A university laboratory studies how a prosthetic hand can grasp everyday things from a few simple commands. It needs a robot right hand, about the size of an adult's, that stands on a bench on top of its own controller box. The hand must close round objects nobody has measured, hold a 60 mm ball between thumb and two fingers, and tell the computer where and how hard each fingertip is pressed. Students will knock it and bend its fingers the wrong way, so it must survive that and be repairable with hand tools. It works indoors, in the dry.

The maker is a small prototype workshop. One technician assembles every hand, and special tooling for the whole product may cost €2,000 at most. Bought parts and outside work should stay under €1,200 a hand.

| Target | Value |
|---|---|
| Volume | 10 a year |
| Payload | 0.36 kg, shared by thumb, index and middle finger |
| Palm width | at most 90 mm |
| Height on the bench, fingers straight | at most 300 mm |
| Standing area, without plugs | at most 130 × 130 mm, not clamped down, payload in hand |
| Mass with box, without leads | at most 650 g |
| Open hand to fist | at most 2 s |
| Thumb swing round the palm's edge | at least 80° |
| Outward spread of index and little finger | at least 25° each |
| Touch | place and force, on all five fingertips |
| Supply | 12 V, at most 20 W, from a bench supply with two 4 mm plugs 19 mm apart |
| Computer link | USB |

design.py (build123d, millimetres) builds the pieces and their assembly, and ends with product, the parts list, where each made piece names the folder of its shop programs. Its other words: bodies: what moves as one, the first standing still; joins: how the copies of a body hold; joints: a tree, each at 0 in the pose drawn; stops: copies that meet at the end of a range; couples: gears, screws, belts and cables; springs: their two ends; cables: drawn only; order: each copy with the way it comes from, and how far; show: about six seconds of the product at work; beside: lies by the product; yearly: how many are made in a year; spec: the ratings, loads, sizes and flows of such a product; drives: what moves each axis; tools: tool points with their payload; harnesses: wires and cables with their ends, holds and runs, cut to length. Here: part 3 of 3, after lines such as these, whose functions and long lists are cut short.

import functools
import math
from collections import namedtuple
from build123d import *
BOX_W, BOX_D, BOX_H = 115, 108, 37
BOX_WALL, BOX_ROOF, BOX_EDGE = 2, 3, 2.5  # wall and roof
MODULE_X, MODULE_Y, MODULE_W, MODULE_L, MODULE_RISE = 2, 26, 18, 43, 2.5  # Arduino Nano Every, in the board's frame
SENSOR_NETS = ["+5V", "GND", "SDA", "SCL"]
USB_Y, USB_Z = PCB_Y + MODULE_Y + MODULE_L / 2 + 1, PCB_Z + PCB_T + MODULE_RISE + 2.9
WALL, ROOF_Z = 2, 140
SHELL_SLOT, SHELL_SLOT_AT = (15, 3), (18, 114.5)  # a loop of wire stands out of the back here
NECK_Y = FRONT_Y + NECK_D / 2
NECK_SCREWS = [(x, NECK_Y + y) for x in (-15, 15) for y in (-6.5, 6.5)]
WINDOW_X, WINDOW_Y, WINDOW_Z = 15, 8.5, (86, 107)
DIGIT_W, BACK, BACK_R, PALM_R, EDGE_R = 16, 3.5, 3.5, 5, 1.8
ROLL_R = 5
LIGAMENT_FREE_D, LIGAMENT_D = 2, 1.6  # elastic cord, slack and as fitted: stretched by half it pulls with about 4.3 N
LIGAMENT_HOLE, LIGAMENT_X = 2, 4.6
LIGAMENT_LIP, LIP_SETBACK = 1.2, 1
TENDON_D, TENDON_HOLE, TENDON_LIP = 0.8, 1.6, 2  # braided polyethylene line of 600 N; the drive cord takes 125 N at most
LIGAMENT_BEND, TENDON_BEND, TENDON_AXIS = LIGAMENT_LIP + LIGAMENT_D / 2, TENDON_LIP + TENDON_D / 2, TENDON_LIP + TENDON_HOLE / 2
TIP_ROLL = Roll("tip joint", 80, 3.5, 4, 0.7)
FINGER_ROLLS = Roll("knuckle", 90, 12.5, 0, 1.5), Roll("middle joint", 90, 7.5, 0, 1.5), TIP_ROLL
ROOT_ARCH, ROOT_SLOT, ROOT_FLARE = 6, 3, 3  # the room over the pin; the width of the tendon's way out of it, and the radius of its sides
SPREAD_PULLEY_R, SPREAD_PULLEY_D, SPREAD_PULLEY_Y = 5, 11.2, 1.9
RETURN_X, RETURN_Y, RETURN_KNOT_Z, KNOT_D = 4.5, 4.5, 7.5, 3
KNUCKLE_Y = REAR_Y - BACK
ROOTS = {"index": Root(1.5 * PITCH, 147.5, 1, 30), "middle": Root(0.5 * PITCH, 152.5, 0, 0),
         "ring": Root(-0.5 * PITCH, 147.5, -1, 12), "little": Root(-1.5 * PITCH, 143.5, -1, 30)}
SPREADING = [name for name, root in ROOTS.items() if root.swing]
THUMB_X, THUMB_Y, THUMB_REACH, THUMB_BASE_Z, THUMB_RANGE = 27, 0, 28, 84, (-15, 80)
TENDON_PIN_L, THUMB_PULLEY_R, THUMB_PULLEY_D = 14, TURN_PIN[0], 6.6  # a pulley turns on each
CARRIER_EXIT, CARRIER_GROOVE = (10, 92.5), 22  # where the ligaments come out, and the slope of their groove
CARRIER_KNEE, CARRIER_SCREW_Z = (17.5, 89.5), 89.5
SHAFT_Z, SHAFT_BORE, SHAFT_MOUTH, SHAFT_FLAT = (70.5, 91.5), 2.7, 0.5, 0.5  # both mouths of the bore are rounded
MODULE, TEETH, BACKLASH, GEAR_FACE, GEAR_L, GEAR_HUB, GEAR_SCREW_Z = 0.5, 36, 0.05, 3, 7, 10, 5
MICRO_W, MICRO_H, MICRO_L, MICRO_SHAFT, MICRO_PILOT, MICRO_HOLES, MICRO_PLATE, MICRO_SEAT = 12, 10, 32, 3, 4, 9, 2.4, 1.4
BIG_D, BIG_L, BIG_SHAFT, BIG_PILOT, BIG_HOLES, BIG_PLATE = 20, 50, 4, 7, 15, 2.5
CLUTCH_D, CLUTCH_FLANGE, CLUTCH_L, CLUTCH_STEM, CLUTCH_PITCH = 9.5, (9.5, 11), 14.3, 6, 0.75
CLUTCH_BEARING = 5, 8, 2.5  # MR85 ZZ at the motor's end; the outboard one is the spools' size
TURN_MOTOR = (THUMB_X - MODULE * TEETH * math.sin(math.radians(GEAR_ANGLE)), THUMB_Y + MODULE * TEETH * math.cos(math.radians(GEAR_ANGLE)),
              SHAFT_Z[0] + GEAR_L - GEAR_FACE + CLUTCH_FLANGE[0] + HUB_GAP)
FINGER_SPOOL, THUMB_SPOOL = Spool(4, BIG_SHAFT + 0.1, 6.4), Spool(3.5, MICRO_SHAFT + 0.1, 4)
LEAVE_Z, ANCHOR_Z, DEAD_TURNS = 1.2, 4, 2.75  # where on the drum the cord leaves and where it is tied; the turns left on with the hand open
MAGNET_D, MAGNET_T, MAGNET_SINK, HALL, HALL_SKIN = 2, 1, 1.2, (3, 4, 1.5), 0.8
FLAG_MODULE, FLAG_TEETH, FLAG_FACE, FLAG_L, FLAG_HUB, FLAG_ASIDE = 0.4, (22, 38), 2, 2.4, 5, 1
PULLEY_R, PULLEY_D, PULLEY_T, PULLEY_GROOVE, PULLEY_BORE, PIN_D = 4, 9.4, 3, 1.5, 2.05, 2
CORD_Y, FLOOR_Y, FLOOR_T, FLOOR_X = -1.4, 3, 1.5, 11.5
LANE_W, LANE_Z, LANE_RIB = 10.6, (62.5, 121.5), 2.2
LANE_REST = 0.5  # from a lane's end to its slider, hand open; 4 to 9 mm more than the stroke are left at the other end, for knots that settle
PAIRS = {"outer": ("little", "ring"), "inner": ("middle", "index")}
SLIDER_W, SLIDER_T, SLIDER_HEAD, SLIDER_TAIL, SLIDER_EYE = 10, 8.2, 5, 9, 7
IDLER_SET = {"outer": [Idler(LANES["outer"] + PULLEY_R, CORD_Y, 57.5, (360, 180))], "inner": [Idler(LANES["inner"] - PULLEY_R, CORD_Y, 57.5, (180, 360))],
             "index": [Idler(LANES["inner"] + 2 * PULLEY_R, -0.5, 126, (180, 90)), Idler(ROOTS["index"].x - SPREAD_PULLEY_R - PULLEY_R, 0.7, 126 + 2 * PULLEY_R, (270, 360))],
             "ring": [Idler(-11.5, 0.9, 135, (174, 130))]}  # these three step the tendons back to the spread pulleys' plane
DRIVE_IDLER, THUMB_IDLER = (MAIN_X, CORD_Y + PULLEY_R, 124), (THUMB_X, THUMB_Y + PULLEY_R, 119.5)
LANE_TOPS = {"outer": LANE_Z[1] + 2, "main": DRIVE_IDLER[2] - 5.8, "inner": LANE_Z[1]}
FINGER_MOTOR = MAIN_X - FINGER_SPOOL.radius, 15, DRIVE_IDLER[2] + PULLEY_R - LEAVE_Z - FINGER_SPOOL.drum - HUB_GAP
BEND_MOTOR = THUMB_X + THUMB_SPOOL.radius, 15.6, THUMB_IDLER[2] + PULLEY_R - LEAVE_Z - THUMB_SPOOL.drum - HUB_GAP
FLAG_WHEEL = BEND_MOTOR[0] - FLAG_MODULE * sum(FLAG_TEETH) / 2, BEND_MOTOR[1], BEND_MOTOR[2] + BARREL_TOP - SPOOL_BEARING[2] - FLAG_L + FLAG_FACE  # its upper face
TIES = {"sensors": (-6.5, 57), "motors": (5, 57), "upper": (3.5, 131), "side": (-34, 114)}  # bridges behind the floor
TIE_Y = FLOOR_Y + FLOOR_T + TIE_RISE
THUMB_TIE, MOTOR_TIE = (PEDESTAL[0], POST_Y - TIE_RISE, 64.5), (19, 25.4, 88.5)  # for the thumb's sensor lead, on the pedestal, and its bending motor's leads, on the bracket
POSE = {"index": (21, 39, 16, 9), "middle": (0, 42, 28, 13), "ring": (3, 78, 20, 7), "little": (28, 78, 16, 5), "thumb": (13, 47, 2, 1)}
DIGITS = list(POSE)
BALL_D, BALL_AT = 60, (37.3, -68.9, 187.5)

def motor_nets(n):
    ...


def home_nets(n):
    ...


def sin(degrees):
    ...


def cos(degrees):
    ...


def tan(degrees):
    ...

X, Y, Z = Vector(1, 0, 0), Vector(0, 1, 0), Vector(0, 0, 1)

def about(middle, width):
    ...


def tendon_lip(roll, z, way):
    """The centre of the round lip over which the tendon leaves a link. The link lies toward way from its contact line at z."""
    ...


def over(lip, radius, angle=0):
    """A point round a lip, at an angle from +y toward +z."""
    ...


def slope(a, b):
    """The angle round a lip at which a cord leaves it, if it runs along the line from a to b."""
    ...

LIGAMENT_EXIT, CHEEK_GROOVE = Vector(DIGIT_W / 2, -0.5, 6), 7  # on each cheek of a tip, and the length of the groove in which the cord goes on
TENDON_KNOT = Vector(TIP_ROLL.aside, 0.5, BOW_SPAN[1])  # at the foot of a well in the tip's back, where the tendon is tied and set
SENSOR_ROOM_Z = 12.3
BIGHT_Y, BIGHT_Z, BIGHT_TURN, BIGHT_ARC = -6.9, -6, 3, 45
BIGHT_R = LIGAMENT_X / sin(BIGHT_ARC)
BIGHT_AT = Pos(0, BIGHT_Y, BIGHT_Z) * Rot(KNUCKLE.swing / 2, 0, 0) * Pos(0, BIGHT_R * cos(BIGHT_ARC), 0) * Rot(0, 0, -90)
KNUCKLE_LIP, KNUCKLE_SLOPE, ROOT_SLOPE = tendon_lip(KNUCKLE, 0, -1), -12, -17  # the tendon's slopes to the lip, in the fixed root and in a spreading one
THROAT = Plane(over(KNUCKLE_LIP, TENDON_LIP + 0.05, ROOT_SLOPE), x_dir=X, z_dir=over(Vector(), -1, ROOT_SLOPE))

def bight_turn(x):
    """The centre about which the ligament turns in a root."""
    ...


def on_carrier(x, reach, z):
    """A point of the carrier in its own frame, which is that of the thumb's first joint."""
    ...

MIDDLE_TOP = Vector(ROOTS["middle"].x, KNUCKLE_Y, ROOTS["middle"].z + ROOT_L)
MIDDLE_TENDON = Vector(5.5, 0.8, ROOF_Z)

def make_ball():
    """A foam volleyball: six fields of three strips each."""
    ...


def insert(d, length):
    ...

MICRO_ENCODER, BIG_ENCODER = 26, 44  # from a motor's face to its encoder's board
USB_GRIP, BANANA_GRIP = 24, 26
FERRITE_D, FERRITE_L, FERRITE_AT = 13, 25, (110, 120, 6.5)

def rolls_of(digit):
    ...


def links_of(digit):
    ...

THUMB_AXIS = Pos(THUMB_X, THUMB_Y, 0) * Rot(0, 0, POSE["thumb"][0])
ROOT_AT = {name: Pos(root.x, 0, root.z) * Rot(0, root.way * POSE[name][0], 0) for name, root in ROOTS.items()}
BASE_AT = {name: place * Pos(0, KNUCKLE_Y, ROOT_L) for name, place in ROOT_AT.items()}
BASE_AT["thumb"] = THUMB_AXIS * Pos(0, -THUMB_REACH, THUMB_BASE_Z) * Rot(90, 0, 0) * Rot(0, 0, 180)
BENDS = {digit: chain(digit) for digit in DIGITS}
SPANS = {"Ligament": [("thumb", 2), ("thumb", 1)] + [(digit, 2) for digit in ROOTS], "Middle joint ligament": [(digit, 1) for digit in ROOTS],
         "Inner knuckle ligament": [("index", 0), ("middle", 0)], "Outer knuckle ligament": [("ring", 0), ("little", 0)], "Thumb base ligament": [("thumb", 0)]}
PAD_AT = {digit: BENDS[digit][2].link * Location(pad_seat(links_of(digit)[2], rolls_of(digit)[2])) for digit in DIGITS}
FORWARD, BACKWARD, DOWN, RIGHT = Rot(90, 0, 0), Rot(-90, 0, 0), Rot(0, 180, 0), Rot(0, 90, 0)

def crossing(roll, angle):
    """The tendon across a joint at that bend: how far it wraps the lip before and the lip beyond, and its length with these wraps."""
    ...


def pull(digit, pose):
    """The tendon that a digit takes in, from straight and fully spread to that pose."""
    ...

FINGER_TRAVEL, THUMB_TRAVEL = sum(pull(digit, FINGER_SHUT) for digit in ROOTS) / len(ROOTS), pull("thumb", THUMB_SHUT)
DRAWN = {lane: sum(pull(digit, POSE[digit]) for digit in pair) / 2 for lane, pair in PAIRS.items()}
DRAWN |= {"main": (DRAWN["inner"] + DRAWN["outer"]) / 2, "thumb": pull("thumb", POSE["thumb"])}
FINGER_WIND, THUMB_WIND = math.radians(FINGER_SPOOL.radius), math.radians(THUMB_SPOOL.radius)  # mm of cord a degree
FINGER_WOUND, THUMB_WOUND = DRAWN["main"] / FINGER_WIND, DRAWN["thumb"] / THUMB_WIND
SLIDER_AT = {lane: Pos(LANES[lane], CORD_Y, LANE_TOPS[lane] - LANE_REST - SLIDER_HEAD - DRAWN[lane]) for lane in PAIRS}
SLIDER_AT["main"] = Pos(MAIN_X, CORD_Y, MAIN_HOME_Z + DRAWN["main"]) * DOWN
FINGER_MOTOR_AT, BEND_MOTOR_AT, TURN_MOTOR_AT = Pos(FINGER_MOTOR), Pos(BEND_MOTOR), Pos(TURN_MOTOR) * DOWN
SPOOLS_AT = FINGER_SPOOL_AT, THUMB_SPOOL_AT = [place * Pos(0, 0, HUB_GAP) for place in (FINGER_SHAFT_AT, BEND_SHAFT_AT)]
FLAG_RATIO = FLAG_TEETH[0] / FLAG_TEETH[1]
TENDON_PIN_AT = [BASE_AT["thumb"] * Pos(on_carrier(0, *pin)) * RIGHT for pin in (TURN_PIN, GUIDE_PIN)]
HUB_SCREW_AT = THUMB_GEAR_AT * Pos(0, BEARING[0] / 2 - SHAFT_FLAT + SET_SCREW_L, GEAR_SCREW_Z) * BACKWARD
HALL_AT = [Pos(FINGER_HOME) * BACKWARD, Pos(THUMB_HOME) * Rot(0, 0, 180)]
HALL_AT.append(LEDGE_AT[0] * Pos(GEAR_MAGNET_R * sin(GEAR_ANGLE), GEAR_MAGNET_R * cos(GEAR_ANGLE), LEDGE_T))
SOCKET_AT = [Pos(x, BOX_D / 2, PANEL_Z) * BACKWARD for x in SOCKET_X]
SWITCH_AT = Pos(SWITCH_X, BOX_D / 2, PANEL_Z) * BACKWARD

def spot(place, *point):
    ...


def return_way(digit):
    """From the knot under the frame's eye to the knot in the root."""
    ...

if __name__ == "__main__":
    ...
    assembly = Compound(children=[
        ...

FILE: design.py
        *[Pos(x, y, BOX_H) * DOWN * insert(3, 5) for x, y in NECK_SCREWS],  # Insert M3
        Pos(BALL_AT) * Rot(25, 10, 30) * make_ball(),  # Ball-1
    ])


# Product
def copies(piece, first, last=None):
    return [f"{piece}-{n}" for n in range(first, (last or first) + 1)]


def made(name, material, finish):
    return {name: {"folder": name.lower().replace(" ", "_"), "material": material, "finish": finish}}


def face_threads(d, pitch, apart, depth):
    return [{"male": False, "d": d, "pitch": pitch, "from": [x, 0, 0], "to": [x, 0, -depth]} for x in about(0, apart)]


WHITE, BLACK_STEEL = "#f1ede6 plastic", "blackened steel"
FINGER_MOTOR_NAME = "spur gear motor 20 mm, 250:1, 12 V, 60 rpm, 0.25 N m, with magnetic encoder and leads"
THUMB_MOTOR_NAME = "high-power micro metal gear motor 12 x 10, 380:1, 12 V, 85 rpm, 0.1 N m, with magnetic encoder and leads"
SWITCH_NAME = "miniature snap-in rocker switch KCD11, 1-pole, 3 A"
SOCKET_NAME = "4 mm socket, slim, hole 6.2 mm, 10 A, 30 V"
pieces = {}
for name in ("Palm frame", "Back shell", "Finger root", "Proximal link", "Middle link", "Finger tip", "Thumb carrier", "Thumb base link",
             "Thumb middle link", "Thumb tip", "Bearing cap", "Slider", "Finger motor bracket", "Thumb motor bracket"):
    pieces |= made(name, "PA12", WHITE)
for names, material, finish in ((["Palm cover"], "resin", "#d3d0b4 plastic"), (["Box", "Bottom plate"], "PLA", WHITE),
                                (["Finger pad", "Thumb pad"], "silicone", "black rubber"), (["Sensor board", "Controller board"], "FR4", "green"),
                                (["Reflector"], "silicone", "white plastic"),
                                (["Pulley", "Thumb pulley", "Spread pulley", "Tendon bush", "Motor gear", "Thumb gear", "Flag pinion", "Flag wheel"], "brass C360", "brass"),
                                (["Finger spool", "Thumb spool"], "aluminium 6061-T6", "aluminium"), (["Thumb shaft", "Clutch hub"], "stainless steel 303", "stainless steel")):
    for name in names:
        pieces |= made(name, material, finish)
pieces["Clutch hub"]["threads"] = [{"male": True, "d": CLUTCH_STEM, "pitch": CLUTCH_PITCH, "from": [0, 0, CLUTCH_BEARING[2]], "to": [0, 0, CLUTCH_FLANGE[0] - GEAR_FACE + CLUTCH_PITCH]}]
pieces |= {f"Screw {size}": {"bought": f"ISO4762 {size}", "finish": BLACK_STEEL} for size in ("M1.6x3", "M2x6", "M2x8", "M2.5x6", "M2.5x8", "M3x8")}
ELASTIC = {"material": "rubber", "finish": "black rubber", "flexible": True}
pieces |= {name: {"bought": "elastic cord 2 mm, stretched by 50%, which thins it to 1.6 mm", **ELASTIC} for name in SPANS}
pieces |= {f"{digit.capitalize()} return cord": {"bought": f"elastic cord 2 mm, stretched by {stretch}% with the {digit} finger upright", **ELASTIC}
           for digit, stretch in zip(SPREADING, (35, 35, 50))}
MR106, MR85 = ("ball bearing MR106 ZZ 6x10x3, 500 N, static 220 N", (0.55, 0.2)), ("ball bearing MR85 ZZ 5x8x2.5, 220 N, static 90 N", (0.24, 0.1))
pieces |= {f"{use} bearing {ring} ring": {"bought": name, "material": "steel", "finish": "steel", "grams": grams}
           for use, (name, masses) in (("Spool", MR106), ("Outboard", MR106), ("Inboard", MR85)) for ring, grams in zip(("outer", "inner"), masses)}
pieces |= {
    # Set screws, the clutch's nut and the motors' face screws go in with medium thread locker.
    "Hub screw": {"bought": "ISO4026 M2x3", "finish": BLACK_STEEL}, "Carrier screw": {"bought": "ISO4026 M2.5x6", "finish": BLACK_STEEL},
    "Insert M2": {"bought": "INSERT M2x4"}, "Insert M2.5": {"bought": "INSERT M2.5x4"}, "Insert M3": {"bought": "INSERT M3x5"},
    "Spread pin": {"bought": "ISO2338 3x24", "finish": BLACK_STEEL}, "Tendon pin": {"bought": "ISO2338 2x14"}, "Slider pin": {"bought": "ISO2338 2x8"},
    "Balance idler pin": {"bought": "ISO2338 2x14"}, "Idler pin": {"bought": "ISO2338 2x10"}, "Fork pin": {"bought": "ISO2338 2x8"}, "Flag pin": {"bought": "ISO2338 2x8"},
    "Bearing outer ring": {"bought": "BEARING 685"}, "Bearing inner ring": {"bought": "BEARING 685"},
    "Clutch spring": {"bought": "disc spring DIN 2093 C 12.5, 12.5 x 6.2 x 0.35, 150 N", "material": "spring steel", "finish": BLACK_STEEL, "grams": 0.25},
    "Clutch nut": {"bought": "ISO4035 M6x0.75"}, "Magnet": {"bought": "MAGNET 2x1"}, "Foot": {"bought": "FOOT 8x2.2", "finish": "clear"},
    "Home switch": {"bought": "Hall switch in a flat TO-92 case, with leads, 5 V 3 mA, open drain", "material": "epoxy", "finish": "black plastic", "grams": 0.05},
    "Finger motor": {"bought": FINGER_MOTOR_NAME, "material": "steel", "finish": "zinc steel", "grams": 47, "threads": face_threads(2.5, 0.45, BIG_HOLES, 4.2)},
    "Finger motor shaft": {"bought": FINGER_MOTOR_NAME, "material": "steel", "finish": "steel", "grams": 1.6},
    "Thumb motor": {"bought": THUMB_MOTOR_NAME, "material": "steel", "finish": "zinc steel", "grams": 11, "threads": face_threads(1.6, 0.35, MICRO_HOLES, 2)},
    "Thumb motor shaft": {"bought": THUMB_MOTOR_NAME, "material": "steel", "finish": "steel", "grams": 0.7},
    "Controller module": {"bought": "Arduino Nano Every, 7 to 21 V in, 5 V 1 A out", "material": "FR4", "finish": "#1b6f86 plastic", "grams": 5},
    "USB plug": {"bought": "micro-B end of a white USB 2.0 lead, 5 V 0.5 A", "material": "pvc", "finish": "white plastic", "grams": 2.5},
    "Supply socket": {"bought": SOCKET_NAME, "material": "brass", "finish": "#5a1c22 plastic", "grams": 1.2, "threads": [{"male": True, "d": 6, "pitch": 0.75, "from": [0, 0, -12], "to": [0, 0, 0]}]},
    "Socket nut": {"bought": SOCKET_NAME, "material": "brass", "finish": "nickel", "grams": 0.46, "threads": [{"male": False, "d": 6, "pitch": 0.75, "from": [0, 0, -BOX_WALL - 2], "to": [0, 0, -BOX_WALL]}]},
    "Supply plug": {"bought": "4 mm banana plug, 10 A, on the lead of a 12 V 3 A bench supply", "material": "brass", "finish": "black plastic", "grams": 5},
    "Motor switch": {"bought": SWITCH_NAME, "material": "pa66", "finish": "black plastic", "grams": 1.4},
    "Rocker": {"bought": SWITCH_NAME, "material": "pa66", "finish": "black plastic", "grams": 0.4},
    "Ferrite": {"bought": "clip-on cable ferrite 13 x 25", "material": "ferrite", "finish": "black plastic", "grams": 9},
    "Ball": {"bought": "foam volleyball 60 mm", "material": "foam", "finish": "#ead2d2 plastic", "grams": 16, "prop": True},
}

LINK_COPIES = {digit: [f"{piece}-{n}" for piece in ("Proximal link", "Middle link", "Finger tip", "Finger pad")] for n, digit in enumerate(ROOTS, 1)}
LINK_COPIES["thumb"] = ["Thumb base link-1", "Thumb middle link-1", "Thumb tip-1", "Thumb pad-1"]
BASE_COPY = {digit: f"Finger root-{n}" for n, digit in enumerate(SPREADING, 1)} | {"middle": "Palm frame-1", "thumb": "Thumb carrier-1"}
BASE_BODY = {digit: f"{digit} root" for digit in SPREADING} | {"middle": "palm", "thumb": "thumb carrier"}
LINK_BODIES = {digit: [f"{digit} {part}" for part in ("proximal", "middle link", "tip")] for digit in DIGITS}
SENSOR_COPY = {digit: f"Sensor board-{n}" for n, digit in enumerate(DIGITS, 1)}
REFLECTOR_COPY = {digit: f"Reflector-{n}" for n, digit in enumerate(DIGITS, 1)}
HALL_CARRIERS = "Palm frame-1", "Thumb motor bracket-1", "Palm frame-1"
SPAN_COPIES = {span: copies(name, 2 * n + 1, 2 * n + 2) for name, spans in SPANS.items() for n, span in enumerate(spans)}
LIGAMENTS = {digit: [SPAN_COPIES[digit, k] for k in range(3)] for digit in DIGITS}
PIVOT_PARTS = ["Thumb carrier-1", "Thumb shaft-1", "Tendon bush-1", "Thumb gear-1", "Magnet-3", "Hub screw-1", "Carrier screw-1", "Insert M2.5-4",
               *copies("Tendon pin", 1, 2), *copies("Thumb pulley", 1, 2), *copies("Bearing inner ring", 1, 2)]
bodies = {"palm": [], "thumb carrier": PIVOT_PARTS,
          "finger spool": ["Finger motor shaft-1", "Finger spool-1", *copies("Spool bearing inner ring", 1, 2)],
          "thumb spool": ["Thumb motor shaft-1", "Thumb spool-1", "Flag pinion-1", *copies("Spool bearing inner ring", 3, 4)], "flag wheel": ["Flag wheel-1", "Magnet-2"],
          "swing gear": ["Thumb motor shaft-2", "Clutch hub-1", "Motor gear-1", "Clutch spring-1", "Clutch nut-1", "Inboard bearing inner ring-1", "Outboard bearing inner ring-1"],
          "rocker": ["Rocker-1"], "ball": ["Ball-1"]}


def hinge(name, on, moves, at, axis, **more):
    return {"name": name, "type": "hinge", "on": on, "moves": moves, "at": at, "axis": axis, **more}


def from_pose(low, high, now):
    return [low - now, high - now]


FINGER_WINCH, THUMB_WINCH = from_pose(0, FINGER_TRAVEL / FINGER_WIND, FINGER_WOUND), from_pose(0, THUMB_TRAVEL / THUMB_WIND, THUMB_WOUND)
BALL_WAY = Vector(0.3, -0.9, 0.3).normalized()
joints = [
    hinge("finger winch", "palm", "finger spool", FINGER_MOTOR, Z, range=FINGER_WINCH),
    hinge("thumb winch", "palm", "thumb spool", BEND_MOTOR, -Z, range=THUMB_WINCH),
    hinge("thumb rotation", "palm", "thumb carrier", (THUMB_X, THUMB_Y, sum(WINDOW_Z) / 2), Z, range=from_pose(*THUMB_RANGE, POSE["thumb"][0])),
    hinge("swing motor", "palm", "swing gear", TURN_MOTOR, Z),
    hinge("flag wheel", "palm", "flag wheel", FLAG_WHEEL, Z),
    hinge("motor switch", "palm", "rocker", spot(SWITCH_AT, 0, 0, 0.75), SWITCH_AT.y_axis.direction, range=[-22, 0]),
    # The ball is held by three pads
    {"name": "ball", "type": "slide", "on": "palm", "moves": "ball", "at": BALL_AT, "axis": BALL_WAY, "range": [0, 90], "loose": True},
]
couples = [
    {"follows": "swing motor", "drive": "thumb rotation", "ratio": -1, "between": ["Motor gear-1", "Thumb gear-1"]},
    {"follows": "flag wheel", "drive": "thumb winch", "ratio": FLAG_RATIO, "between": ["Flag wheel-1", "Flag pinion-1"]},
    {"follows": "main slider", "drive": "finger winch", "ratio": FINGER_WIND, "cable": True},
    # The balance cord pulls both pair sliders with one force, and their travels add up to twice the main slider's.
    *[{"follows": f"{lane} slider", "drive": "main slider", "ratio": DRAWN[lane] / DRAWN["main"], "cable": True} for lane in PAIRS],
]
stops, joins, springs = [], [], []
for n, (lane, place) in enumerate(SLIDER_AT.items(), 1):
    name = f"{lane} slider"
    bodies[name] = [f"Slider-{n}", f"Slider pin-{n}", f"Pulley-{n}"]
    joints.append({"name": name, "type": "slide", "on": "palm", "moves": name, "at": place.position, "axis": -place.z_axis.direction,
                   "range": from_pose(0, LANE_TOPS[lane] - LANE_Z[0] - SLIDER_HEAD - SLIDER_TAIL, LANE_REST + DRAWN[lane])})
bodies["main slider"].append("Magnet-1")
for digit in SPREADING:
    bodies[BASE_BODY[digit]] = [BASE_COPY[digit]]
    ends = from_pose(0, ROOTS[digit].swing, POSE[digit][0])
    joints.append(hinge(f"{digit} spread", "palm", BASE_BODY[digit], ROOT_AT[digit].position, Y * ROOTS[digit].way, range=ends))
    springs.append({"copy": f"{digit.capitalize()} return cord-1", "from": ["palm", return_way(digit)[0]], "to": [BASE_BODY[digit], return_way(digit)[-1]]})
    stops += [{"joint": f"{digit} spread", "at": end, "between": [BASE_COPY[digit], "Palm frame-1"]} for end in ends]
# A rolling joint is two hinges, one at each rolling centre. Each turns through half its angle, so 45 degrees here are 90 at the link.
for digit in DIGITS:
    on = BASE_BODY[digit]
    for roll, bend, angle, body, link, pair in zip(rolls_of(digit), BENDS[digit], POSE[digit][1:], LINK_BODIES[digit], LINK_COPIES[digit], LIGAMENTS[digit]):
        name, half = f"{digit} {roll.name}", from_pose(0, roll.swing / 2, angle / 2)
        before = (bodies[on] or ["Palm frame-1"])[0]
        bodies |= {f"{name} ligaments": pair, body: [link]}
        joints += [hinge(f"{name} roll", on, f"{name} ligaments", bend.near.position, bend.near.x_axis.direction, range=half, flexes=pair[0]),
                   hinge(name, f"{name} ligaments", body, bend.far.position, bend.far.x_axis.direction, range=half, flexes=pair[1])]
        couples.append({"follows": f"{name} roll", "drive": name, "ratio": 1, "between": [before, link], "planet": True})
        stops += [{"joint": name, "at": end, "between": [link, before]} for end in half]
        joins += [[pair[0], before, "tie"], [pair[1], link, "tie"]]
        springs += [{"copy": copy, "from": [on, spot(bend.base, x, roll.spring, -LIP_SETBACK)], "to": [body, spot(bend.link, x, roll.spring, LIP_SETBACK)]}
                    for copy, x in zip(pair, (-LIGAMENT_X, LIGAMENT_X))]
        on = body
    tip_copy, pad_copy = LINK_COPIES[digit][2:]
    bodies[on] += [pad_copy, REFLECTOR_COPY[digit], SENSOR_COPY[digit]]
    joins += [[pad_copy, tip_copy, "snap"], [pad_copy, REFLECTOR_COPY[digit], "overmould"], [SENSOR_COPY[digit], tip_copy, "glue"]]
PULLED_BY = {digit: (f"{lane} slider", DRAWN[lane]) for lane, pair in PAIRS.items() for digit in pair} | {"thumb": ("thumb winch", THUMB_WOUND)}
for digit, (drive, drawn) in PULLED_BY.items():
    bends = list(zip(rolls_of(digit), POSE[digit][1:]))[2 if digit in PAIRS["outer"] else 0:]
    couples += [{"follows": f"{digit} {roll.name}", "drive": drive, "ratio": angle / 2 / drawn, "cable": True} for roll, angle in bends]

# The inserts are knurled, and pressed in hot. Slider and spread pins, and the pin of the fingers' fork, are only shut in.
# Tendon pins and the pin of the thumb's fork are pressed into reamed through holes, and a 1.5 mm pin punch drives them out again.
joins += [[copy, "Palm frame-1", "press"] for copy in copies("Insert M2", 1, 19) + copies("Insert M2.5", 1, 3) + copies("Insert M3", 1, 4)]
joins += [[copy, "Palm frame-1", "press"] for copy in copies("Balance idler pin", 1, 2) + copies("Idler pin", 1, 3) + ["Fork pin-2"]]
joins += [["Flag pin-1", "Thumb motor bracket-1", "press"], ["Flag pinion-1", "Thumb spool-1", "press"], ["Outboard bearing inner ring-1", "Clutch hub-1", "press"]]
joins += [[copy, "Thumb carrier-1", "press"] for copy in ["Thumb shaft-1", "Tendon bush-1", "Insert M2.5-4", *copies("Tendon pin", 1, 2)]]
joins += [[f"Spool bearing inner ring-{n}", "Finger spool-1" if n < 3 else "Thumb spool-1", "press"] for n in range(1, 5)]
joins += [[f"Magnet-{n}", copy, "glue"] for n, copy in enumerate(("Slider-3", "Flag wheel-1", "Thumb gear-1"), 1)]
joins += [[f"Home switch-{n}", copy, "glue"] for n, copy in enumerate(HALL_CARRIERS, 1)]
joins += [[copy, "Bottom plate-1", "glue"] for copy in copies("Foot", 1, 4)]
joins += [[copy, "Bottom plate-1", "press"] for copy in copies("Insert M2.5", 5, 14)]
joins += [["Bearing inner ring-1", "Thumb shaft-1", "press"], ["Bearing inner ring-2", "Tendon bush-1", "press"]]
joins += [["Controller module-1", "Controller board-1", "solder"], ["Motor switch-1", "Box-1", "snap"], ["Clutch spring-1", "Motor gear-1", "clamp"]]
# The plugs are held by their contact springs, and pull out by hand
joins += [["USB plug-1", "Controller module-1", "press"], ["Supply plug-1", "Supply socket-1", "press"], ["Supply plug-2", "Supply socket-2", "press"]]


# Tendons and ligaments
def taut(d, way):
    """A cord that runs straight from each (body, point) to the next."""
    through = []
    for (here, a), (there, b) in zip(way, way[1:]):
        a, b = Vector(a), Vector(b)
        along = (b - a).normalized()
        ease = along * min(0.3, (b - a).length / 4)
        through += [[here, a + ease if through else a, along], [there, b - ease, along]]
    through[-1][1] = Vector(way[-1][1])
    return {"d": d, "finish": "black fabric", "through": through}


def loose(d, body, points):
    """A free end of cord."""
    near = list(zip([points[0], *points], [*points[1:], points[-1]]))
    return {"d": d, "finish": "black fabric", "through": [[body, point, (b - a).normalized()] for point, (a, b) in zip(points, near)]}


def wrap(body, centre, radius, u, v, start, end):
    """Points round a pulley, at angles from u toward v."""
    steps = max(round(abs(end - start) / 22), 1)
    return [(body, Vector(centre) + (u * cos(a) + v * sin(a)) * (radius + 0.08)) for a in (start + (end - start) * k / steps for k in range(steps + 1))]


def round_lip(body, place, lip, radius, start, end):
    """A cord's points on a link's lip. Where the joint is too straight for it to lie on the lip, it passes over it."""
    if end < start + 5:
        return [(body, spot(place, over(lip, radius / cos(start - end) + 0.3, end)))]
    return wrap(body, spot(place, lip), radius, place.y_axis.direction, place.z_axis.direction, start, end)


def tendon(digit, way):
    """From the palm to the knot in the tip."""
    rolls, links, names, bends = rolls_of(digit), links_of(digit), LINK_BODIES[digit], BENDS[digit]
    wraps = [crossing(roll, angle) for roll, angle in zip(rolls, POSE[digit][1:])]
    for k in (0, 1):
        near, far = tendon_lip(rolls[k], 0, 1), tendon_lip(rolls[k + 1], links[k].length, -1)
        way = way + round_lip(names[k], bends[k].link, near, TENDON_BEND, -wraps[k][1], slope(near, far))
        way += round_lip(names[k], bends[k].link, far, TENDON_BEND, slope(near, far), wraps[k + 1][0])
    tip = bends[2].link
    way += wrap(names[2], spot(tip, tendon_lip(TIP_ROLL, 0, 1)), TENDON_BEND, -tip.y_axis.direction, tip.z_axis.direction, wraps[2][1], 90)
    return [taut(TENDON_D, way + [(names[2], spot(tip, TENDON_KNOT))]), taut(KNOT_D, [(names[2], spot(tip, TENDON_KNOT + Y * y)) for y in about(0, KNOT_D - 0.4)])]


def wound(body, place, size, turns, side):
    """A cord from its knot, round the drum, to where it leaves on that side."""
    steps, anchor = round(turns * 16), -place.y_axis.direction
    coil = [place.position + anchor.rotate(Axis.Z, -side * 360 * turns * k / steps) * (size.radius + 0.08) + Z * (size.drum + ANCHOR_Z - TENDON_D * turns * k / steps) for k in range(steps + 1)]
    return [(body, spot(place, 0, 0, size.drum + ANCHOR_Z))] + [(body, point) for point in coil[:-8]] + [("palm", point) for point in coil[-8:]]


def round_idlers(name):
    return [point for *centre, angles in IDLER_SET.get(name, []) for point in wrap("palm", centre, PULLEY_R, X, Z, *angles)]


SPREAD_WRAP, SPREAD_LEAVE = {"index": 0, "ring": -50, "little": 1}, 36  # where a tendon meets its spread pulley, and where it leaves with the finger upright
cables = []
for lane, pair in PAIRS.items():
    for digit, side in zip(pair, (180, 360)):
        way = wrap(f"{lane} slider", SLIDER_AT[lane].position, PULLEY_R, X, Z, 270, side) + round_idlers(digit)
        if digit == "middle":
            way += [("palm", MIDDLE_TENDON)]
        else:
            way += wrap("palm", ROOT_AT[digit].position + Y * SPREAD_PULLEY_Y, SPREAD_PULLEY_R, -X * ROOTS[digit].way, Z, SPREAD_WRAP[digit], POSE[digit][0] + SPREAD_LEAVE)
            throat, out = BASE_AT[digit] * Location(THROAT), ROOTS[digit].way
            way += wrap(BASE_BODY[digit], spot(throat, -out * (ROOT_SLOT / 2 + ROOT_FLARE), 0, -TENDON_D / 2), ROOT_FLARE + TENDON_D / 2,
                        throat.x_axis.direction * out, throat.y_axis.direction, -SPREAD_LEAVE, -SPREAD_LEAVE / 2)
        lip = KNUCKLE_LIP - X * ROOTS[digit].way * (ROOT_SLOT - TENDON_D - 0.2) / 2
        cables += tendon(digit, way + round_lip(BASE_BODY[digit], BASE_AT[digit], lip, TENDON_BEND, KNUCKLE_SLOPE, POSE[digit][1] / 2))
for lane, side in zip(PAIRS, (-X, X)):  # the balance cord's two halves
    cables.append(taut(TENDON_D, wrap("main slider", SLIDER_AT["main"].position, PULLEY_R, side, Z, 90, 0) + round_idlers(lane)
                       + [(f"{lane} slider", spot(SLIDER_AT[lane], 0, 0, -SLIDER_TAIL))]))
cables.append(taut(TENDON_D, wound("finger spool", FINGER_SPOOL_AT, FINGER_SPOOL, DEAD_TURNS + FINGER_WOUND / 360, 1) + wrap("palm", DRIVE_IDLER, PULLEY_R, Y, Z, 90, 180)
                   + [("main slider", spot(SLIDER_AT["main"], 0, 0, -SLIDER_TAIL))]))
OUTWARD = BASE_AT["thumb"].z_axis.direction
cables += tendon("thumb", wound("thumb spool", THUMB_SPOOL_AT, THUMB_SPOOL, DEAD_TURNS + THUMB_WOUND / 360, -1) + wrap("palm", THUMB_IDLER, PULLEY_R, Y, Z, 90, 180)
                 + [point for place, angles in zip(TENDON_PIN_AT, ((180, 286), (286, 297))) for point in wrap("thumb carrier", place.position, THUMB_PULLEY_R, OUTWARD, Z, *angles)])
cables += [taut(KNOT_D, [(body, spot(place, 0, 0, size.drum + ANCHOR_Z + z)) for z in (-0.6, 2.4)])
           for body, place, size in zip(("finger spool", "thumb spool"), SPOOLS_AT, (FINGER_SPOOL, THUMB_SPOOL))]

TAILS = {
    ("index", -1): [(-9, -0.5, 12), (-8, 6, 15), (-2, 14, 16), (6, 20, 19), (16, 20, 19), (24, 11, 15)],
    ("index", 1): [(9.5, -1, 9), (14, -7, 12), (20, -13, 12), (25, -18, 14)],
    ("middle", -1): [(-9.5, 0, 12), (-13, 2, 14), (-11, 5, 10), (-10, -1, 14), (-15, -4, 15), (-22, -3, 15)],
    ("middle", 1): [(9, -0.5, 13), (12, 0.5, 16), (19, 2, 17), (32, 2, 19)],
    ("ring", -1): [(-9, 0, 10), (-9.5, 3, 13)],
    ("ring", 1): [(9, 0, 11), (8, 3.5, 13), (2, 4.2, 14), (-1, 4.2, 12)],
    ("little", -1): [(-9.5, 1, 11), (-13, -1, 14), (-24, -10, 15), (-42, -19, 12)],
    ("little", 1): [(9, 0, 9), (8, 3.5, 10), (3, 4.2, 11), (-1, 4.2, 13)],
    ("thumb", -1): [(-8.8, 1, 12), (-7, 4.5, 18), (-1, 5, 22), (4, 7, 20), (3, 9, 15), (-3, 9, 15), (-4, 7, 20), (1, 6.5, 21), (9, 4, 18), (15, -3, 28), (16, -5, 36)],
    ("thumb", 1): [(8.8, 1, 12), (7, 4.5, 17), (1, 4.5, 20), (-4, 6, 18), (-9, 4, 22), (-12, 1, 31), (-13, -2, 42)],
}
for digit in DIGITS:
    for side in (-1, 1):
        x = side * LIGAMENT_X
        if digit == "thumb":
            rise, round_hub = tan(CARRIER_GROOVE), DIGIT_W / 2 - 0.8
            reaches = [(round_hub * sin(a), -round_hub * cos(a)) for a in range(0, 91, 15)] + [(round_hub, CARRIER_EXIT[0]), (LIGAMENT_X, CARRIER_EXIT[0])]
            start = [on_carrier(side * out, reach, CARRIER_EXIT[1] + (CARRIER_EXIT[0] - reach) * rise) for out, reach in reaches] + [on_carrier(x, *CARRIER_KNEE), (x, 1.3, -ROLL_R)]
        else:
            start = [spot(BIGHT_AT, BIGHT_R * cos(a), side * BIGHT_R * sin(a), 0) for a in range(0, BIGHT_ARC + 1, 15)]
            start += [over(bight_turn(x), BIGHT_TURN + LIGAMENT_D / 2, a) for a in range(-90, -14, 15)]
        way = [(BASE_BODY[digit], spot(BASE_AT[digit], p)) for p in start]
        for roll, bend, body in zip(rolls_of(digit), BENDS[digit], LINK_BODIES[digit]):
            cables.append(taut(LIGAMENT_D, way + [(way[-1][0], spot(bend.base, x, roll.spring, -LIP_SETBACK / 2))]))
            way = [(f"{digit} {roll.name} ligaments", spot(bend.ligament, x, 0, 0)), (body, spot(bend.link, x, roll.spring, LIP_SETBACK / 2))]
        cheek = (side * LIGAMENT_EXIT.X, LIGAMENT_EXIT.Y, LIGAMENT_EXIT.Z)
        cables.append(taut(LIGAMENT_D, way + [(body, spot(bend.link, p)) for p in ((x, roll.spring, LIGAMENT_EXIT.Z), cheek)]))
        cables.append(loose(LIGAMENT_FREE_D, body, [spot(bend.link, p) for p in (cheek, *TAILS[digit, side])]))


# Wiring
# 12 V: two 4 mm sockets, rocker switch, J1, 1.1 A resettable fuse, then three DRV8870 bridges and the Nano, whose regulator gives 5 V.
# 5 V: 0.13 A for the sensors, behind a 0.35 A resettable fuse that guards their fine wires; 0.04 A for encoders and home switches, behind a 0.1 A one of their own.
# Finger motor on U1 and J2, thumb bending motor on U2 and J3, thumb swing motor on U3 and J4; each lead also carries its encoder's 5 V and two phases.
# After about 5 s at its current limit, comparator U4 folds a bridge back to its motor's rated current. The three home switches, in the same order, are on J10 to J12.
# The five fingertip sensors share one I2C bus on J5 to J9. The host commands the Nano over USB.
def tied(name, bundle):
    return {"tie": "Palm frame-1", "at": (TIES[name][0], TIE_Y + bundle / 2, TIES[name][1]), "along": -Z}


def sensor_run(digit):
    """From the tip through each rolling centre, where bending doesn't change the lead's length, into the palm."""
    way = [spot(BASE_AT[digit], 0, 0, -ROLL_R)]
    if digit == "thumb":
        way = [spot(BASE_AT[digit], on_carrier(0, *p)) for p in ((THUMB_REACH - ROLL_R, THUMB_BASE_Z + 1.8), (17, 89.4))]
    elif digit in SPREADING:
        beside = -math.copysign(3.8, ROOTS[digit].x)
        way += [spot(ROOT_AT[digit], p) for p in ((0, KNUCKLE_Y - 1.6, 11.5), (0, 10.5, ROOT_ARCH - 0.5))] + [ROOT_AT[digit].position + Vector(beside, 10.5, 0)]
    inside, first, second, last = LEAD_LENGTHS[digit]
    proximal, middle, tip = LINK_BODIES[digit]
    return [digit, inside, tip, first, middle, second, proximal, last, *way, *IN_PALM[digit]]


LEAD_LENGTHS = {"index": (9, 27, 33, 85), "middle": (9, 27, 33, 72), "ring": (9, 27, 33, 72), "little": (9, 27, 33, 82), "thumb": (11, 28, 34, 89)}
# The thumb's four wires lie loose in the hollow shaft, whose bore they fill by a third, and twist there as the thumb swings.
THROUGH_SHAFT = [spot(BASE_AT["thumb"], on_carrier(0, *p)) for p in ((12, 91.3), (5, 93.5), (1.3, 93.2), (0, 91), (0, SHAFT_Z[0] - 1))]
IN_PALM = {"index": [(26, 11, 139), (10, 10, 137.5), "upper"], "middle": [(MIDDLE_TOP.X, 11.5, ROOF_Z), "upper"], "ring": [(-6, 10.5, 139), (1, 10, 137.5), "upper"],
           "little": [(-30, 12, 131), (-33, 13, 123), "side"], "thumb": [*THROUGH_SHAFT, (24, 3, 65.5), "pedestal"]}
# Each motor's leads leave its encoder board sideways, away from the bare magnet.
MOTOR_LEADS = [("Finger motor-1", spot(FINGER_MOTOR_AT, BIG_D / 2, 0, -BIG_ENCODER - 0.5), X, Y), ("Thumb motor-1", spot(BEND_MOTOR_AT, -2, MICRO_H / 2, -MICRO_ENCODER - 0.5), Y, X),
               ("Thumb motor-2", spot(TURN_MOTOR_AT, MICRO_W / 2, 1.5, -MICRO_ENCODER - 0.5), -X, Y)]
SPARE_LOOP = [(9.5, 23.8, 121.5), (14, 24.2, 120), *[(SHELL_SLOT_AT[0], y, z) for y, z in ((26, 119.5), (33, 120), (35, 117), (26, 109))], (14, 24.5, 105.5), (8.5, 23.7, 102)]
PLUG_ENDS = [spot(place, 0, 0, BANANA_GRIP) for place in SOCKET_AT]
HOST_WAY = Edge.make_spline([Vector(MODULE_X, USB_Y + USB_GRIP, USB_Z), Vector(42, 124, 28), Vector(100, 130, 37), Vector(165, 130, 27)], [Y, Vector(1, 0, -0.3).normalized()])

harnesses = [
    {"name": "Sensors", "after": LIGAMENTS["thumb"][2][1],
     "ends": {digit: {"board": SENSOR_COPY[digit], "ref": "J1", "out": spot(PAD_AT[digit], 0, -1, -1) - PAD_AT[digit].position} for digit in DIGITS}
     | {f"J{k}": {"board": "Controller board-1", "ref": f"J{k}", "fitted_in_place": True, "keyed": "any socket serves, as each sensor has its own address"} for k in range(5, 10)},
     "holds": {f"{digit} tip": {"by": "glue", "on": LINK_COPIES[digit][2], "after": LINK_COPIES[digit][2],
                                "at": spot(BENDS[digit][2].link, 0, -0.3, SENSOR_ROOM_Z + 1), "along": -BENDS[digit][2].link.z_axis.direction} for digit in DIGITS}
     | {LINK_BODIES[digit][k]: {"by": LINK_COPIES[digit][k], "at": spot(BENDS[digit][k].link, 0, 0, links_of(digit)[k].length / 2), "along": -BENDS[digit][k].link.z_axis.direction}
        for digit in DIGITS for k in (0, 1)}
     | {"pedestal": {"tie": "Palm frame-1", "at": Vector(THUMB_TIE) - Y * 0.8, "along": -X}}
     | {"upper": tied("upper", 2.7), "side": tied("side", 1.6), "sensors": tied("sensors", 3.5), "fan": {"at": (-18, -11, 27), "along": -X}},
     "runs": [sensor_run(digit) for digit in DIGITS]
     + [["pedestal", 32, (9, 6.5, 65.5), (-2, 7, 66), "sensors"]]
     + [["upper", 85, (3.2, 16, 119), (3.2, 16, 100), (-0.5, 9.5, 77), "sensors"], ["side", 75, (-33, 9, 92), (-27, 8, 69), (-13, 7, 64.5), "sensors"],
        ["sensors", 80, (-5, NECK_Y, BOX_H), (-3, 0, 24), "fan"]] + [["fan", mm, f"J{k}"] for k, mm in enumerate((32, 25, 23, 25, 32), 5)],
     "wires": [[net, f"J{k}.{pin}", f"{digit}.{pin}", f"AWG32 flex {colour}", 0.03] for k, digit in enumerate(DIGITS, 5)
               for pin, (net, colour) in enumerate(zip(SENSOR_NETS, ("red", "black", "white", "grey")), 1)]},
    {"name": "Motors", "after": LIGAMENTS["thumb"][2][1],
     "ends": {f"M{k}": {"on": motor, "by": "lead", "at": at, "out": out, "row": row, "pitch": 1} for k, (motor, at, out, row) in enumerate(MOTOR_LEADS, 1)}
     | {f"H{k}": {"on": f"Home switch-{k}", "by": "lead", "at": spot(place, HALL[0] / 2, 0, HALL[2] / 2), "out": place.x_axis.direction, "row": place.y_axis.direction, "pitch": 1.27}
        for k, place in enumerate(HALL_AT, 1)}
     | {f"J{k}": {"board": "Controller board-1", "ref": f"J{k}", "keyed": "numbered sleeves"} for k in (2, 3, 4, 10, 11, 12)},
     "holds": {"motors": tied("motors", 4.6), "fan": {"at": (8, -12, 27), "along": -Y},
               "bracket": {"by": "glue", "on": "Thumb motor bracket-1", "at": (8.6, 21, 96), "along": -Z}, "flag": {"by": "glue", "on": "Thumb motor bracket-1", "at": (8.6, 21.8, 125), "along": -Z},
               "bending": {"tie": "Thumb motor bracket-1", "at": Vector(MOTOR_TIE) + Z * 1.2, "along": -X},
               "floor": {"by": "glue", "on": "Palm frame-1", "after": "Home switch-1", "at": (2, FLOOR_Y + FLOOR_T + 0.7, 72), "along": (X - Z).normalized()},
               "sill": {"by": "glue", "on": "Palm frame-1", "after": "Home switch-3", "at": spot(HALL_AT[2], 9, 0, HALL[2] / 2), "along": -X}},
     "runs": [["M1", 21, (2, 14, 69), "motors"], ["M2", 13, "bending", 55, (7, 24, 88), (1.8, 20, 80), "motors"], ["M3", 70, (6, 16.6, 113), (5, 17.5, 103), (1.5, 17, 86), (1.5, 17, 74), "motors"],
              ["H1", 9, "floor", 18, "motors"], ["H2", 13, "flag"], {"via": ["flag", 53, *SPARE_LOOP, "bracket"], "dressed": True}, ["bracket", 50, (2.5, 20, 86), (2, 18, 74), "motors"],
              ["H3", 7, "sill", 30, (7.5, 5.8, 77.5), (5, 6, 72), "motors"],
              ["motors", 70, (5, NECK_Y, BOX_H), (8, 2, 25), "fan"]] + [["fan", mm, f"J{k}"] for k, mm in ((2, 31), (3, 22), (4, 31), (10, 45), (11, 34), (12, 45))],
     "wires": [[net, f"J{k + 1}.{pin}", f"M{k}.{pin}", f"AWG28 {colour}", 0.4 if pin < 3 else 0.01] for k in (1, 2, 3)
               for pin, (net, colour) in enumerate(zip(motor_nets(k), ("red", "black", "blue", "yellow", "white", "green")), 1)]
     + [[net, f"J{k + 9}.{pin}", f"H{k}.{pin}", f"AWG32 {colour}", 0.003] for k in (1, 2, 3) for pin, (net, colour) in enumerate(zip(home_nets(k), ("red", "black", "white")), 1)]},
    {"name": "Supply", "after": "@box",
     "ends": {name: {"on": f"Supply socket-{k}", "by": "solder", "at": spot(place, 0, 0, -19), "out": -Y} for k, (name, place) in enumerate(zip(("plus", "minus"), SOCKET_AT), 1)}
     | {name: {"on": "Motor switch-1", "by": "solder", "at": spot(SWITCH_AT, x, 0, -16.5), "out": -Y} for name, x in (("common", 0), ("contact", 5))}
     | {"J1": {"board": "Controller board-1", "ref": "J1"}},
     "holds": {"right": {"at": (28, 20, 20), "along": -Y}, "left": {"at": (-18, 26, 22), "along": X}},
     "runs": [["plus", 22, "right"], ["minus", 17, "right"], ["common", 21, "left"], ["contact", 16, "left"], ["left", 55, (15, 28, 21), "right"], ["right", 50, (36, 0, 28), "J1"]],
     "wires": [["SUPPLY", "plus.1", "common.1", "AWG22 red", 1.7], ["VIN", "contact.1", "J1.1", "AWG22 orange", 1.7], ["GND", "minus.1", "J1.2", "AWG22 black", 1.7]]},
    {"name": "Bench leads", "after": "Ferrite-1",
     "ends": {name: {"on": f"Supply plug-{k}", "by": "solder", "at": at, "out": Y} for k, (name, at) in enumerate(zip(("plus", "minus"), PLUG_ENDS), 1)}
     | {"bench": {"by": "open", "at": (160, 106, 2), "out": -X, "row": Y}},
     "holds": {"ferrite": {"by": "Ferrite-1", "at": FERRITE_AT, "along": X}},
     "runs": [["plus", 90, (64, 112, 16), "ferrite"], ["minus", 110, (48, 116, 16), "ferrite"], ["ferrite", 53, "bench"]],
     "wires": [["SUPPLY", "bench.1", "plus.1", "0.5 mm2 silicone black", 1.7], ["GND", "bench.2", "minus.1", "0.5 mm2 silicone black", 1.7]]},
    {"name": "Host lead", "after": "Ferrite-1",
     "ends": {"plug": {"on": "Controller module-1", "drawn": "USB plug-1", "by": "micro USB", "at": HOST_WAY @ 0, "out": Y},
              "host": {"by": "open", "at": HOST_WAY @ 1, "out": -(HOST_WAY % 1)}},
     "runs": [{"via": ["plug", 197, *[HOST_WAY @ (k / 16) for k in range(1, 16)], "host"], "dressed": True}],
     "cables": [{"kind": "white USB cable", "d": 3, "from": "host", "to": "plug", "amps": 0.1}]},
]


# Order of assembly
def put(names, way=None, travel=30):
    return {"put": [names] if isinstance(names, str) else names} | ({"from": way, "travel": travel} if way is not None else {})


def led(names, *path):
    return {"put": [names] if isinstance(names, str) else names, "path": list(path)}


def rings(bearing, n=1):
    return [f"{bearing} {ring} ring-{n}" for ring in ("outer", "inner")]


def laced(digit):
    """A digit, link by link from its root."""
    steps = []
    for bend, link, pair in zip(BENDS[digit], LINK_COPIES[digit], LIGAMENTS[digit]):
        steps += [put(link, bend.near.z_axis.direction, 40), {"put": pair, "in_place": "threaded"}]
    out = PAD_AT[digit].z_axis.direction
    moulded = {"group": f"{digit} pad", "steps": [put(REFLECTOR_COPY[digit]), put(LINK_COPIES[digit][3], out, 10)]}
    tip_parts = {"group": f"{digit} tip", "steps": [put(LINK_COPIES[digit][2]), put(SENSOR_COPY[digit], out, 10), moulded, put(f"@{digit} pad", out, 10)]}
    steps[-2]["put"] = [f"@{digit} tip"]
    return [tip_parts, *steps]


def spool_steps(n, name, *more):
    """A spool gets its bearings, and goes down its barrel. Its cord is threaded in through the window, knotted above it and wound on."""
    return [{"group": name.lower(), "steps": [put(f"{name}-1"), *more, put(rings("Spool bearing", 2 * n - 1), -Z), put(rings("Spool bearing", 2 * n), Z)]}, put(f"@{name.lower()}", Z)]


SIDEWAYS = THUMB_AXIS.x_axis.direction
order = [
    put("Palm frame-1"),
    put(copies("Insert M2", 1, 8) + copies("Insert M2.5", 1, 3), -Y), put(copies("Insert M2", 9, 19), Y), put(copies("Insert M3", 1, 4), -Z),
    put(copies("Pulley", 9, 10), -Y), led("Fork pin-1", X * -9, Y * -30), put("Fork pin-2", X),
    led(copies("Pulley", 4, 5), Z * 11, Y * -30), put(copies("Balance idler pin", 1, 2) + copies("Idler pin", 1, 3), -Y), put(copies("Pulley", 6, 8), -Y),
    put("Home switch-1", Y), led("Home switch-3", Z * -2, Y * 30),
    *[step for n, (lane, place) in enumerate(SLIDER_AT.items(), 1) for step in (
        {"group": f"{lane} slider", "steps": [put(f"Slider-{n}"), put(f"Pulley-{n}", place.z_axis.direction, 15), put(f"Slider pin-{n}", -Y, 15)] + [put("Magnet-1", Y, 10)] * (lane == "main")},
        put(f"@{lane} slider", -Y))],
    {"group": "thumb pivot", "steps": [
        put("Thumb carrier-1"), put("Tendon bush-1", Z), put("Thumb shaft-1", -Z),
        led("Thumb pulley-1", TENDON_PIN_AT[1].position - TENDON_PIN_AT[0].position, OUTWARD * 20), put("Thumb pulley-2", OUTWARD),
        put(["Insert M2.5-4", *copies("Tendon pin", 1, 2)], SIDEWAYS), put("Carrier screw-1", SIDEWAYS),
        put(rings("Bearing"), -Z), put(rings("Bearing", 2), Z),
        {"group": "thumb gear", "steps": [put("Thumb gear-1"), put("Magnet-3", Z)]}, put("@thumb gear", -Z), put("Hub screw-1", HUB_SCREW_AT.z_axis.direction, 15)]},
    put("@thumb pivot", -Y), led("Bearing cap-1", Y * -9.8, Z * -60), put("Bearing cap-2", -Y), led(copies("Screw M2x8", 5, 6), Y * -10.8, Z * -60), put(copies("Screw M2x8", 7, 8), -Y, 12),
    {"group": "thumb drives", "steps": [
        put("Thumb motor bracket-1"), led(["Thumb motor-1", "Thumb motor shaft-1"], Z * -10.5, Y * -30), led(["Thumb motor-2", "Thumb motor shaft-2"], Z * 6.6, Y * -30),
        put(copies("Screw M1.6x3", 1, 2), Z), put(copies("Screw M1.6x3", 3, 4), -Z), *spool_steps(2, "Thumb spool", put("Flag pinion-1", Z)),
        # The flag wheel is meshed with its magnet under the switch while the spool holds its dead turns.
        {"group": "flag wheel", "steps": [put("Flag wheel-1"), put("Magnet-2", Z)]}, led("@flag wheel", X * -FLAG_ASIDE, Y * 30), put("Flag pin-1", Z), put("Home switch-2", Z),
        # The clutch is set with a spanner through the cage's window, against a D key in the hub's free end.
        put(rings("Inboard bearing"), -Z), led("Clutch nut-1", Z * -3.6, Y * -30), led("Clutch spring-1", Z * -2, Y * -30), put("Motor gear-1", -Y),
        {"group": "clutch hub", "steps": [put("Clutch hub-1"), put(rings("Outboard bearing"), -Z)]}, put("@clutch hub", -Z)]},
    put("@thumb drives", Y), put(copies("Screw M2x6", 9, 11), Y),
    {"group": "finger drive", "steps": [
        put("Finger motor bracket-1"), put(["Finger motor-1", "Finger motor shaft-1"], -Z, 40), put(copies("Screw M2.5x6", 11, 12), Z), *spool_steps(1, "Finger spool")]},
    put("@finger drive", Y), put(copies("Screw M2x6", 5, 8), Y),
    *[step for n, digit in enumerate(SPREADING, 1) for step in (
        {"group": f"{digit} root", "steps": [put(BASE_COPY[digit]), put(f"Spread pulley-{n}", -ROOT_AT[digit].z_axis.direction, 15)]},
        put(f"@{digit} root", Z + X * ROOTS[digit].way * tan(ROOTS[digit].swing / 2)))], put(copies("Spread pin", 1, 3), -Y, 40),
    {"put": [f"{digit.capitalize()} return cord-1" for digit in SPREADING], "in_place": "threaded"},
    *[step for digit in DIGITS for step in laced(digit)],
    # Drive cord, balance cord and tendons are laid in and tied now, with the sliders at their lanes' ends. The cover's window slides sideways over the thumb carrier.
    led("Palm cover-1", Y * -3, Vector(-5, -0.6, -0.3), Vector(-3, -1.2, 0), X * -10, Vector(-3, -4, 0), Z * -130),
    put(copies("Screw M2x8", 1, 4) + copies("Screw M2.5x8", 1, 3), -Y, 12),
    put("Back shell-1", Y), put(copies("Screw M2x6", 1, 4), Y),
    {"group": "box", "steps": [put("Box-1"), put(copies("Supply socket", 1, 2), Y), led(copies("Socket nut", 1, 2), Y * -20, Z * -40), put(["Motor switch-1", "Rocker-1"], Y)]},
    put("@box", -Z), put(copies("Screw M3x8", 1, 4), -Z, 45),
    {"group": "controller", "steps": [
        put("Bottom plate-1"), put(copies("Insert M2.5", 5, 14), Z), put(copies("Foot", 1, 4), -Z),
        {"group": "board", "steps": [put("Controller board-1"), put("Controller module-1", Z)]}, put("@board", Z), put(copies("Screw M2.5x6", 5, 10), Z)]},
    put("@controller", -Z), put(copies("Screw M2.5x6", 1, 4), Z, 40),
    put(["USB plug-1", *copies("Supply plug", 1, 2)], Y), put("Ferrite-1", Z), put("Ball-1", BALL_WAY, 90),
]


def grasp(free, spreads, swing, thumb, ball):
    """The joints' values for these two bends of ring and little finger, these three spreads, and this swing and base bend of the thumb."""
    spread = dict(zip(SPREADING, spreads))
    share = sum(pull(digit, (spread[digit], *free)) for digit in PAIRS["outer"]) / sum(pull(digit, POSE[digit][:3]) for digit in PAIRS["outer"])
    move = {"finger winch": (share - 1) * FINGER_WOUND, "thumb winch": (thumb / POSE["thumb"][1] - 1) * THUMB_WOUND, "thumb rotation": swing - POSE["thumb"][0], "ball": ball}
    move |= {f"{digit} {roll.name}": (bend - now) / 2 for digit in PAIRS["outer"] for roll, bend, now in zip(FINGER_ROLLS, free, POSE[digit][1:])}
    return move | {f"{digit} spread": spread[digit] - POSE[digit][0] for digit in SPREADING}


FANNED, TOGETHER = [ROOTS[digit].swing for digit in SPREADING], (0, 0, 0)
OPEN = grasp((0, 0), FANNED, 13, 5, 90)
product = {
    "name": "A tendon-driven robot hand on its controller box",
    "yearly": 10,
    "pieces": pieces, "bodies": bodies, "joins": joins, "joints": joints, "stops": stops, "couples": couples, "springs": springs,
    "cables": cables, "harnesses": harnesses, "order": order, "beside": ["Ferrite-1"],
    # Rated, the finger winch pulls 62 N: 15.6 N a tendon, of which friction leaves two thirds, and 1.6 N a fingertip (3.5 at peak). The thumb winch pulls 29 N, 4 N at its tip.
    # The winches' peaks are at the bridges' current limits, and the swing's is where its clutch slips.
    "drives": [
        {"joint": "finger winch", "by": ["Finger motor-1", "Finger motor shaft-1"], "rated": 0.25, "peak": 0.5, "speed": 360},
        {"joint": "thumb winch", "by": ["Thumb motor-1", "Thumb motor shaft-1"], "rated": 0.1, "peak": 0.25, "speed": 360},
        {"joint": "thumb rotation", "by": ["Thumb motor-2", "Thumb motor shaft-2"], "rated": 0.1, "peak": 0.2, "speed": 360},
    ],
    "tools": [{"on": LINK_COPIES[digit][3], "at": spot(PAD_AT[digit], 0, 0, links_of(digit)[2].pad), "payload_kg": 0.12} for digit in ("thumb", "index", "middle")],
    "show": [
        {"move": grasp((55, 5), FANNED, 13, 30, 0), "seconds": 0.6},
        {"move": OPEN, "seconds": 0.9},
        {"move": grasp((78, 16), (30, 7, 30), 78, 30, 90), "seconds": 0.8},
        {"move": grasp((90, 85), TOGETHER, 78, 50, 90), "seconds": 0.6},
        {"move": grasp((90, 85), TOGETHER, 78, 78, 90), "seconds": 0.5},
        {"move": grasp((78, 16), (30, 7, 30), 60, 30, 90), "seconds": 0.7},
        {"move": grasp((20, 0), FANNED, -10, 20, 90), "seconds": 0.8},
        {"move": grasp((40, 0), FANNED, 13, 28, 0), "seconds": 0.6},
        {"move": dict.fromkeys(OPEN, 0), "seconds": 0.8},
    ],
    "spec": {"grams": 339 + 165, "volts": 12, "watts": 20,
             "work": [{"drive": "finger winch", "by": "motor", "out": "main slider", "travel": round(FINGER_TRAVEL), "newtons": 50, "rated": 250}]},
}
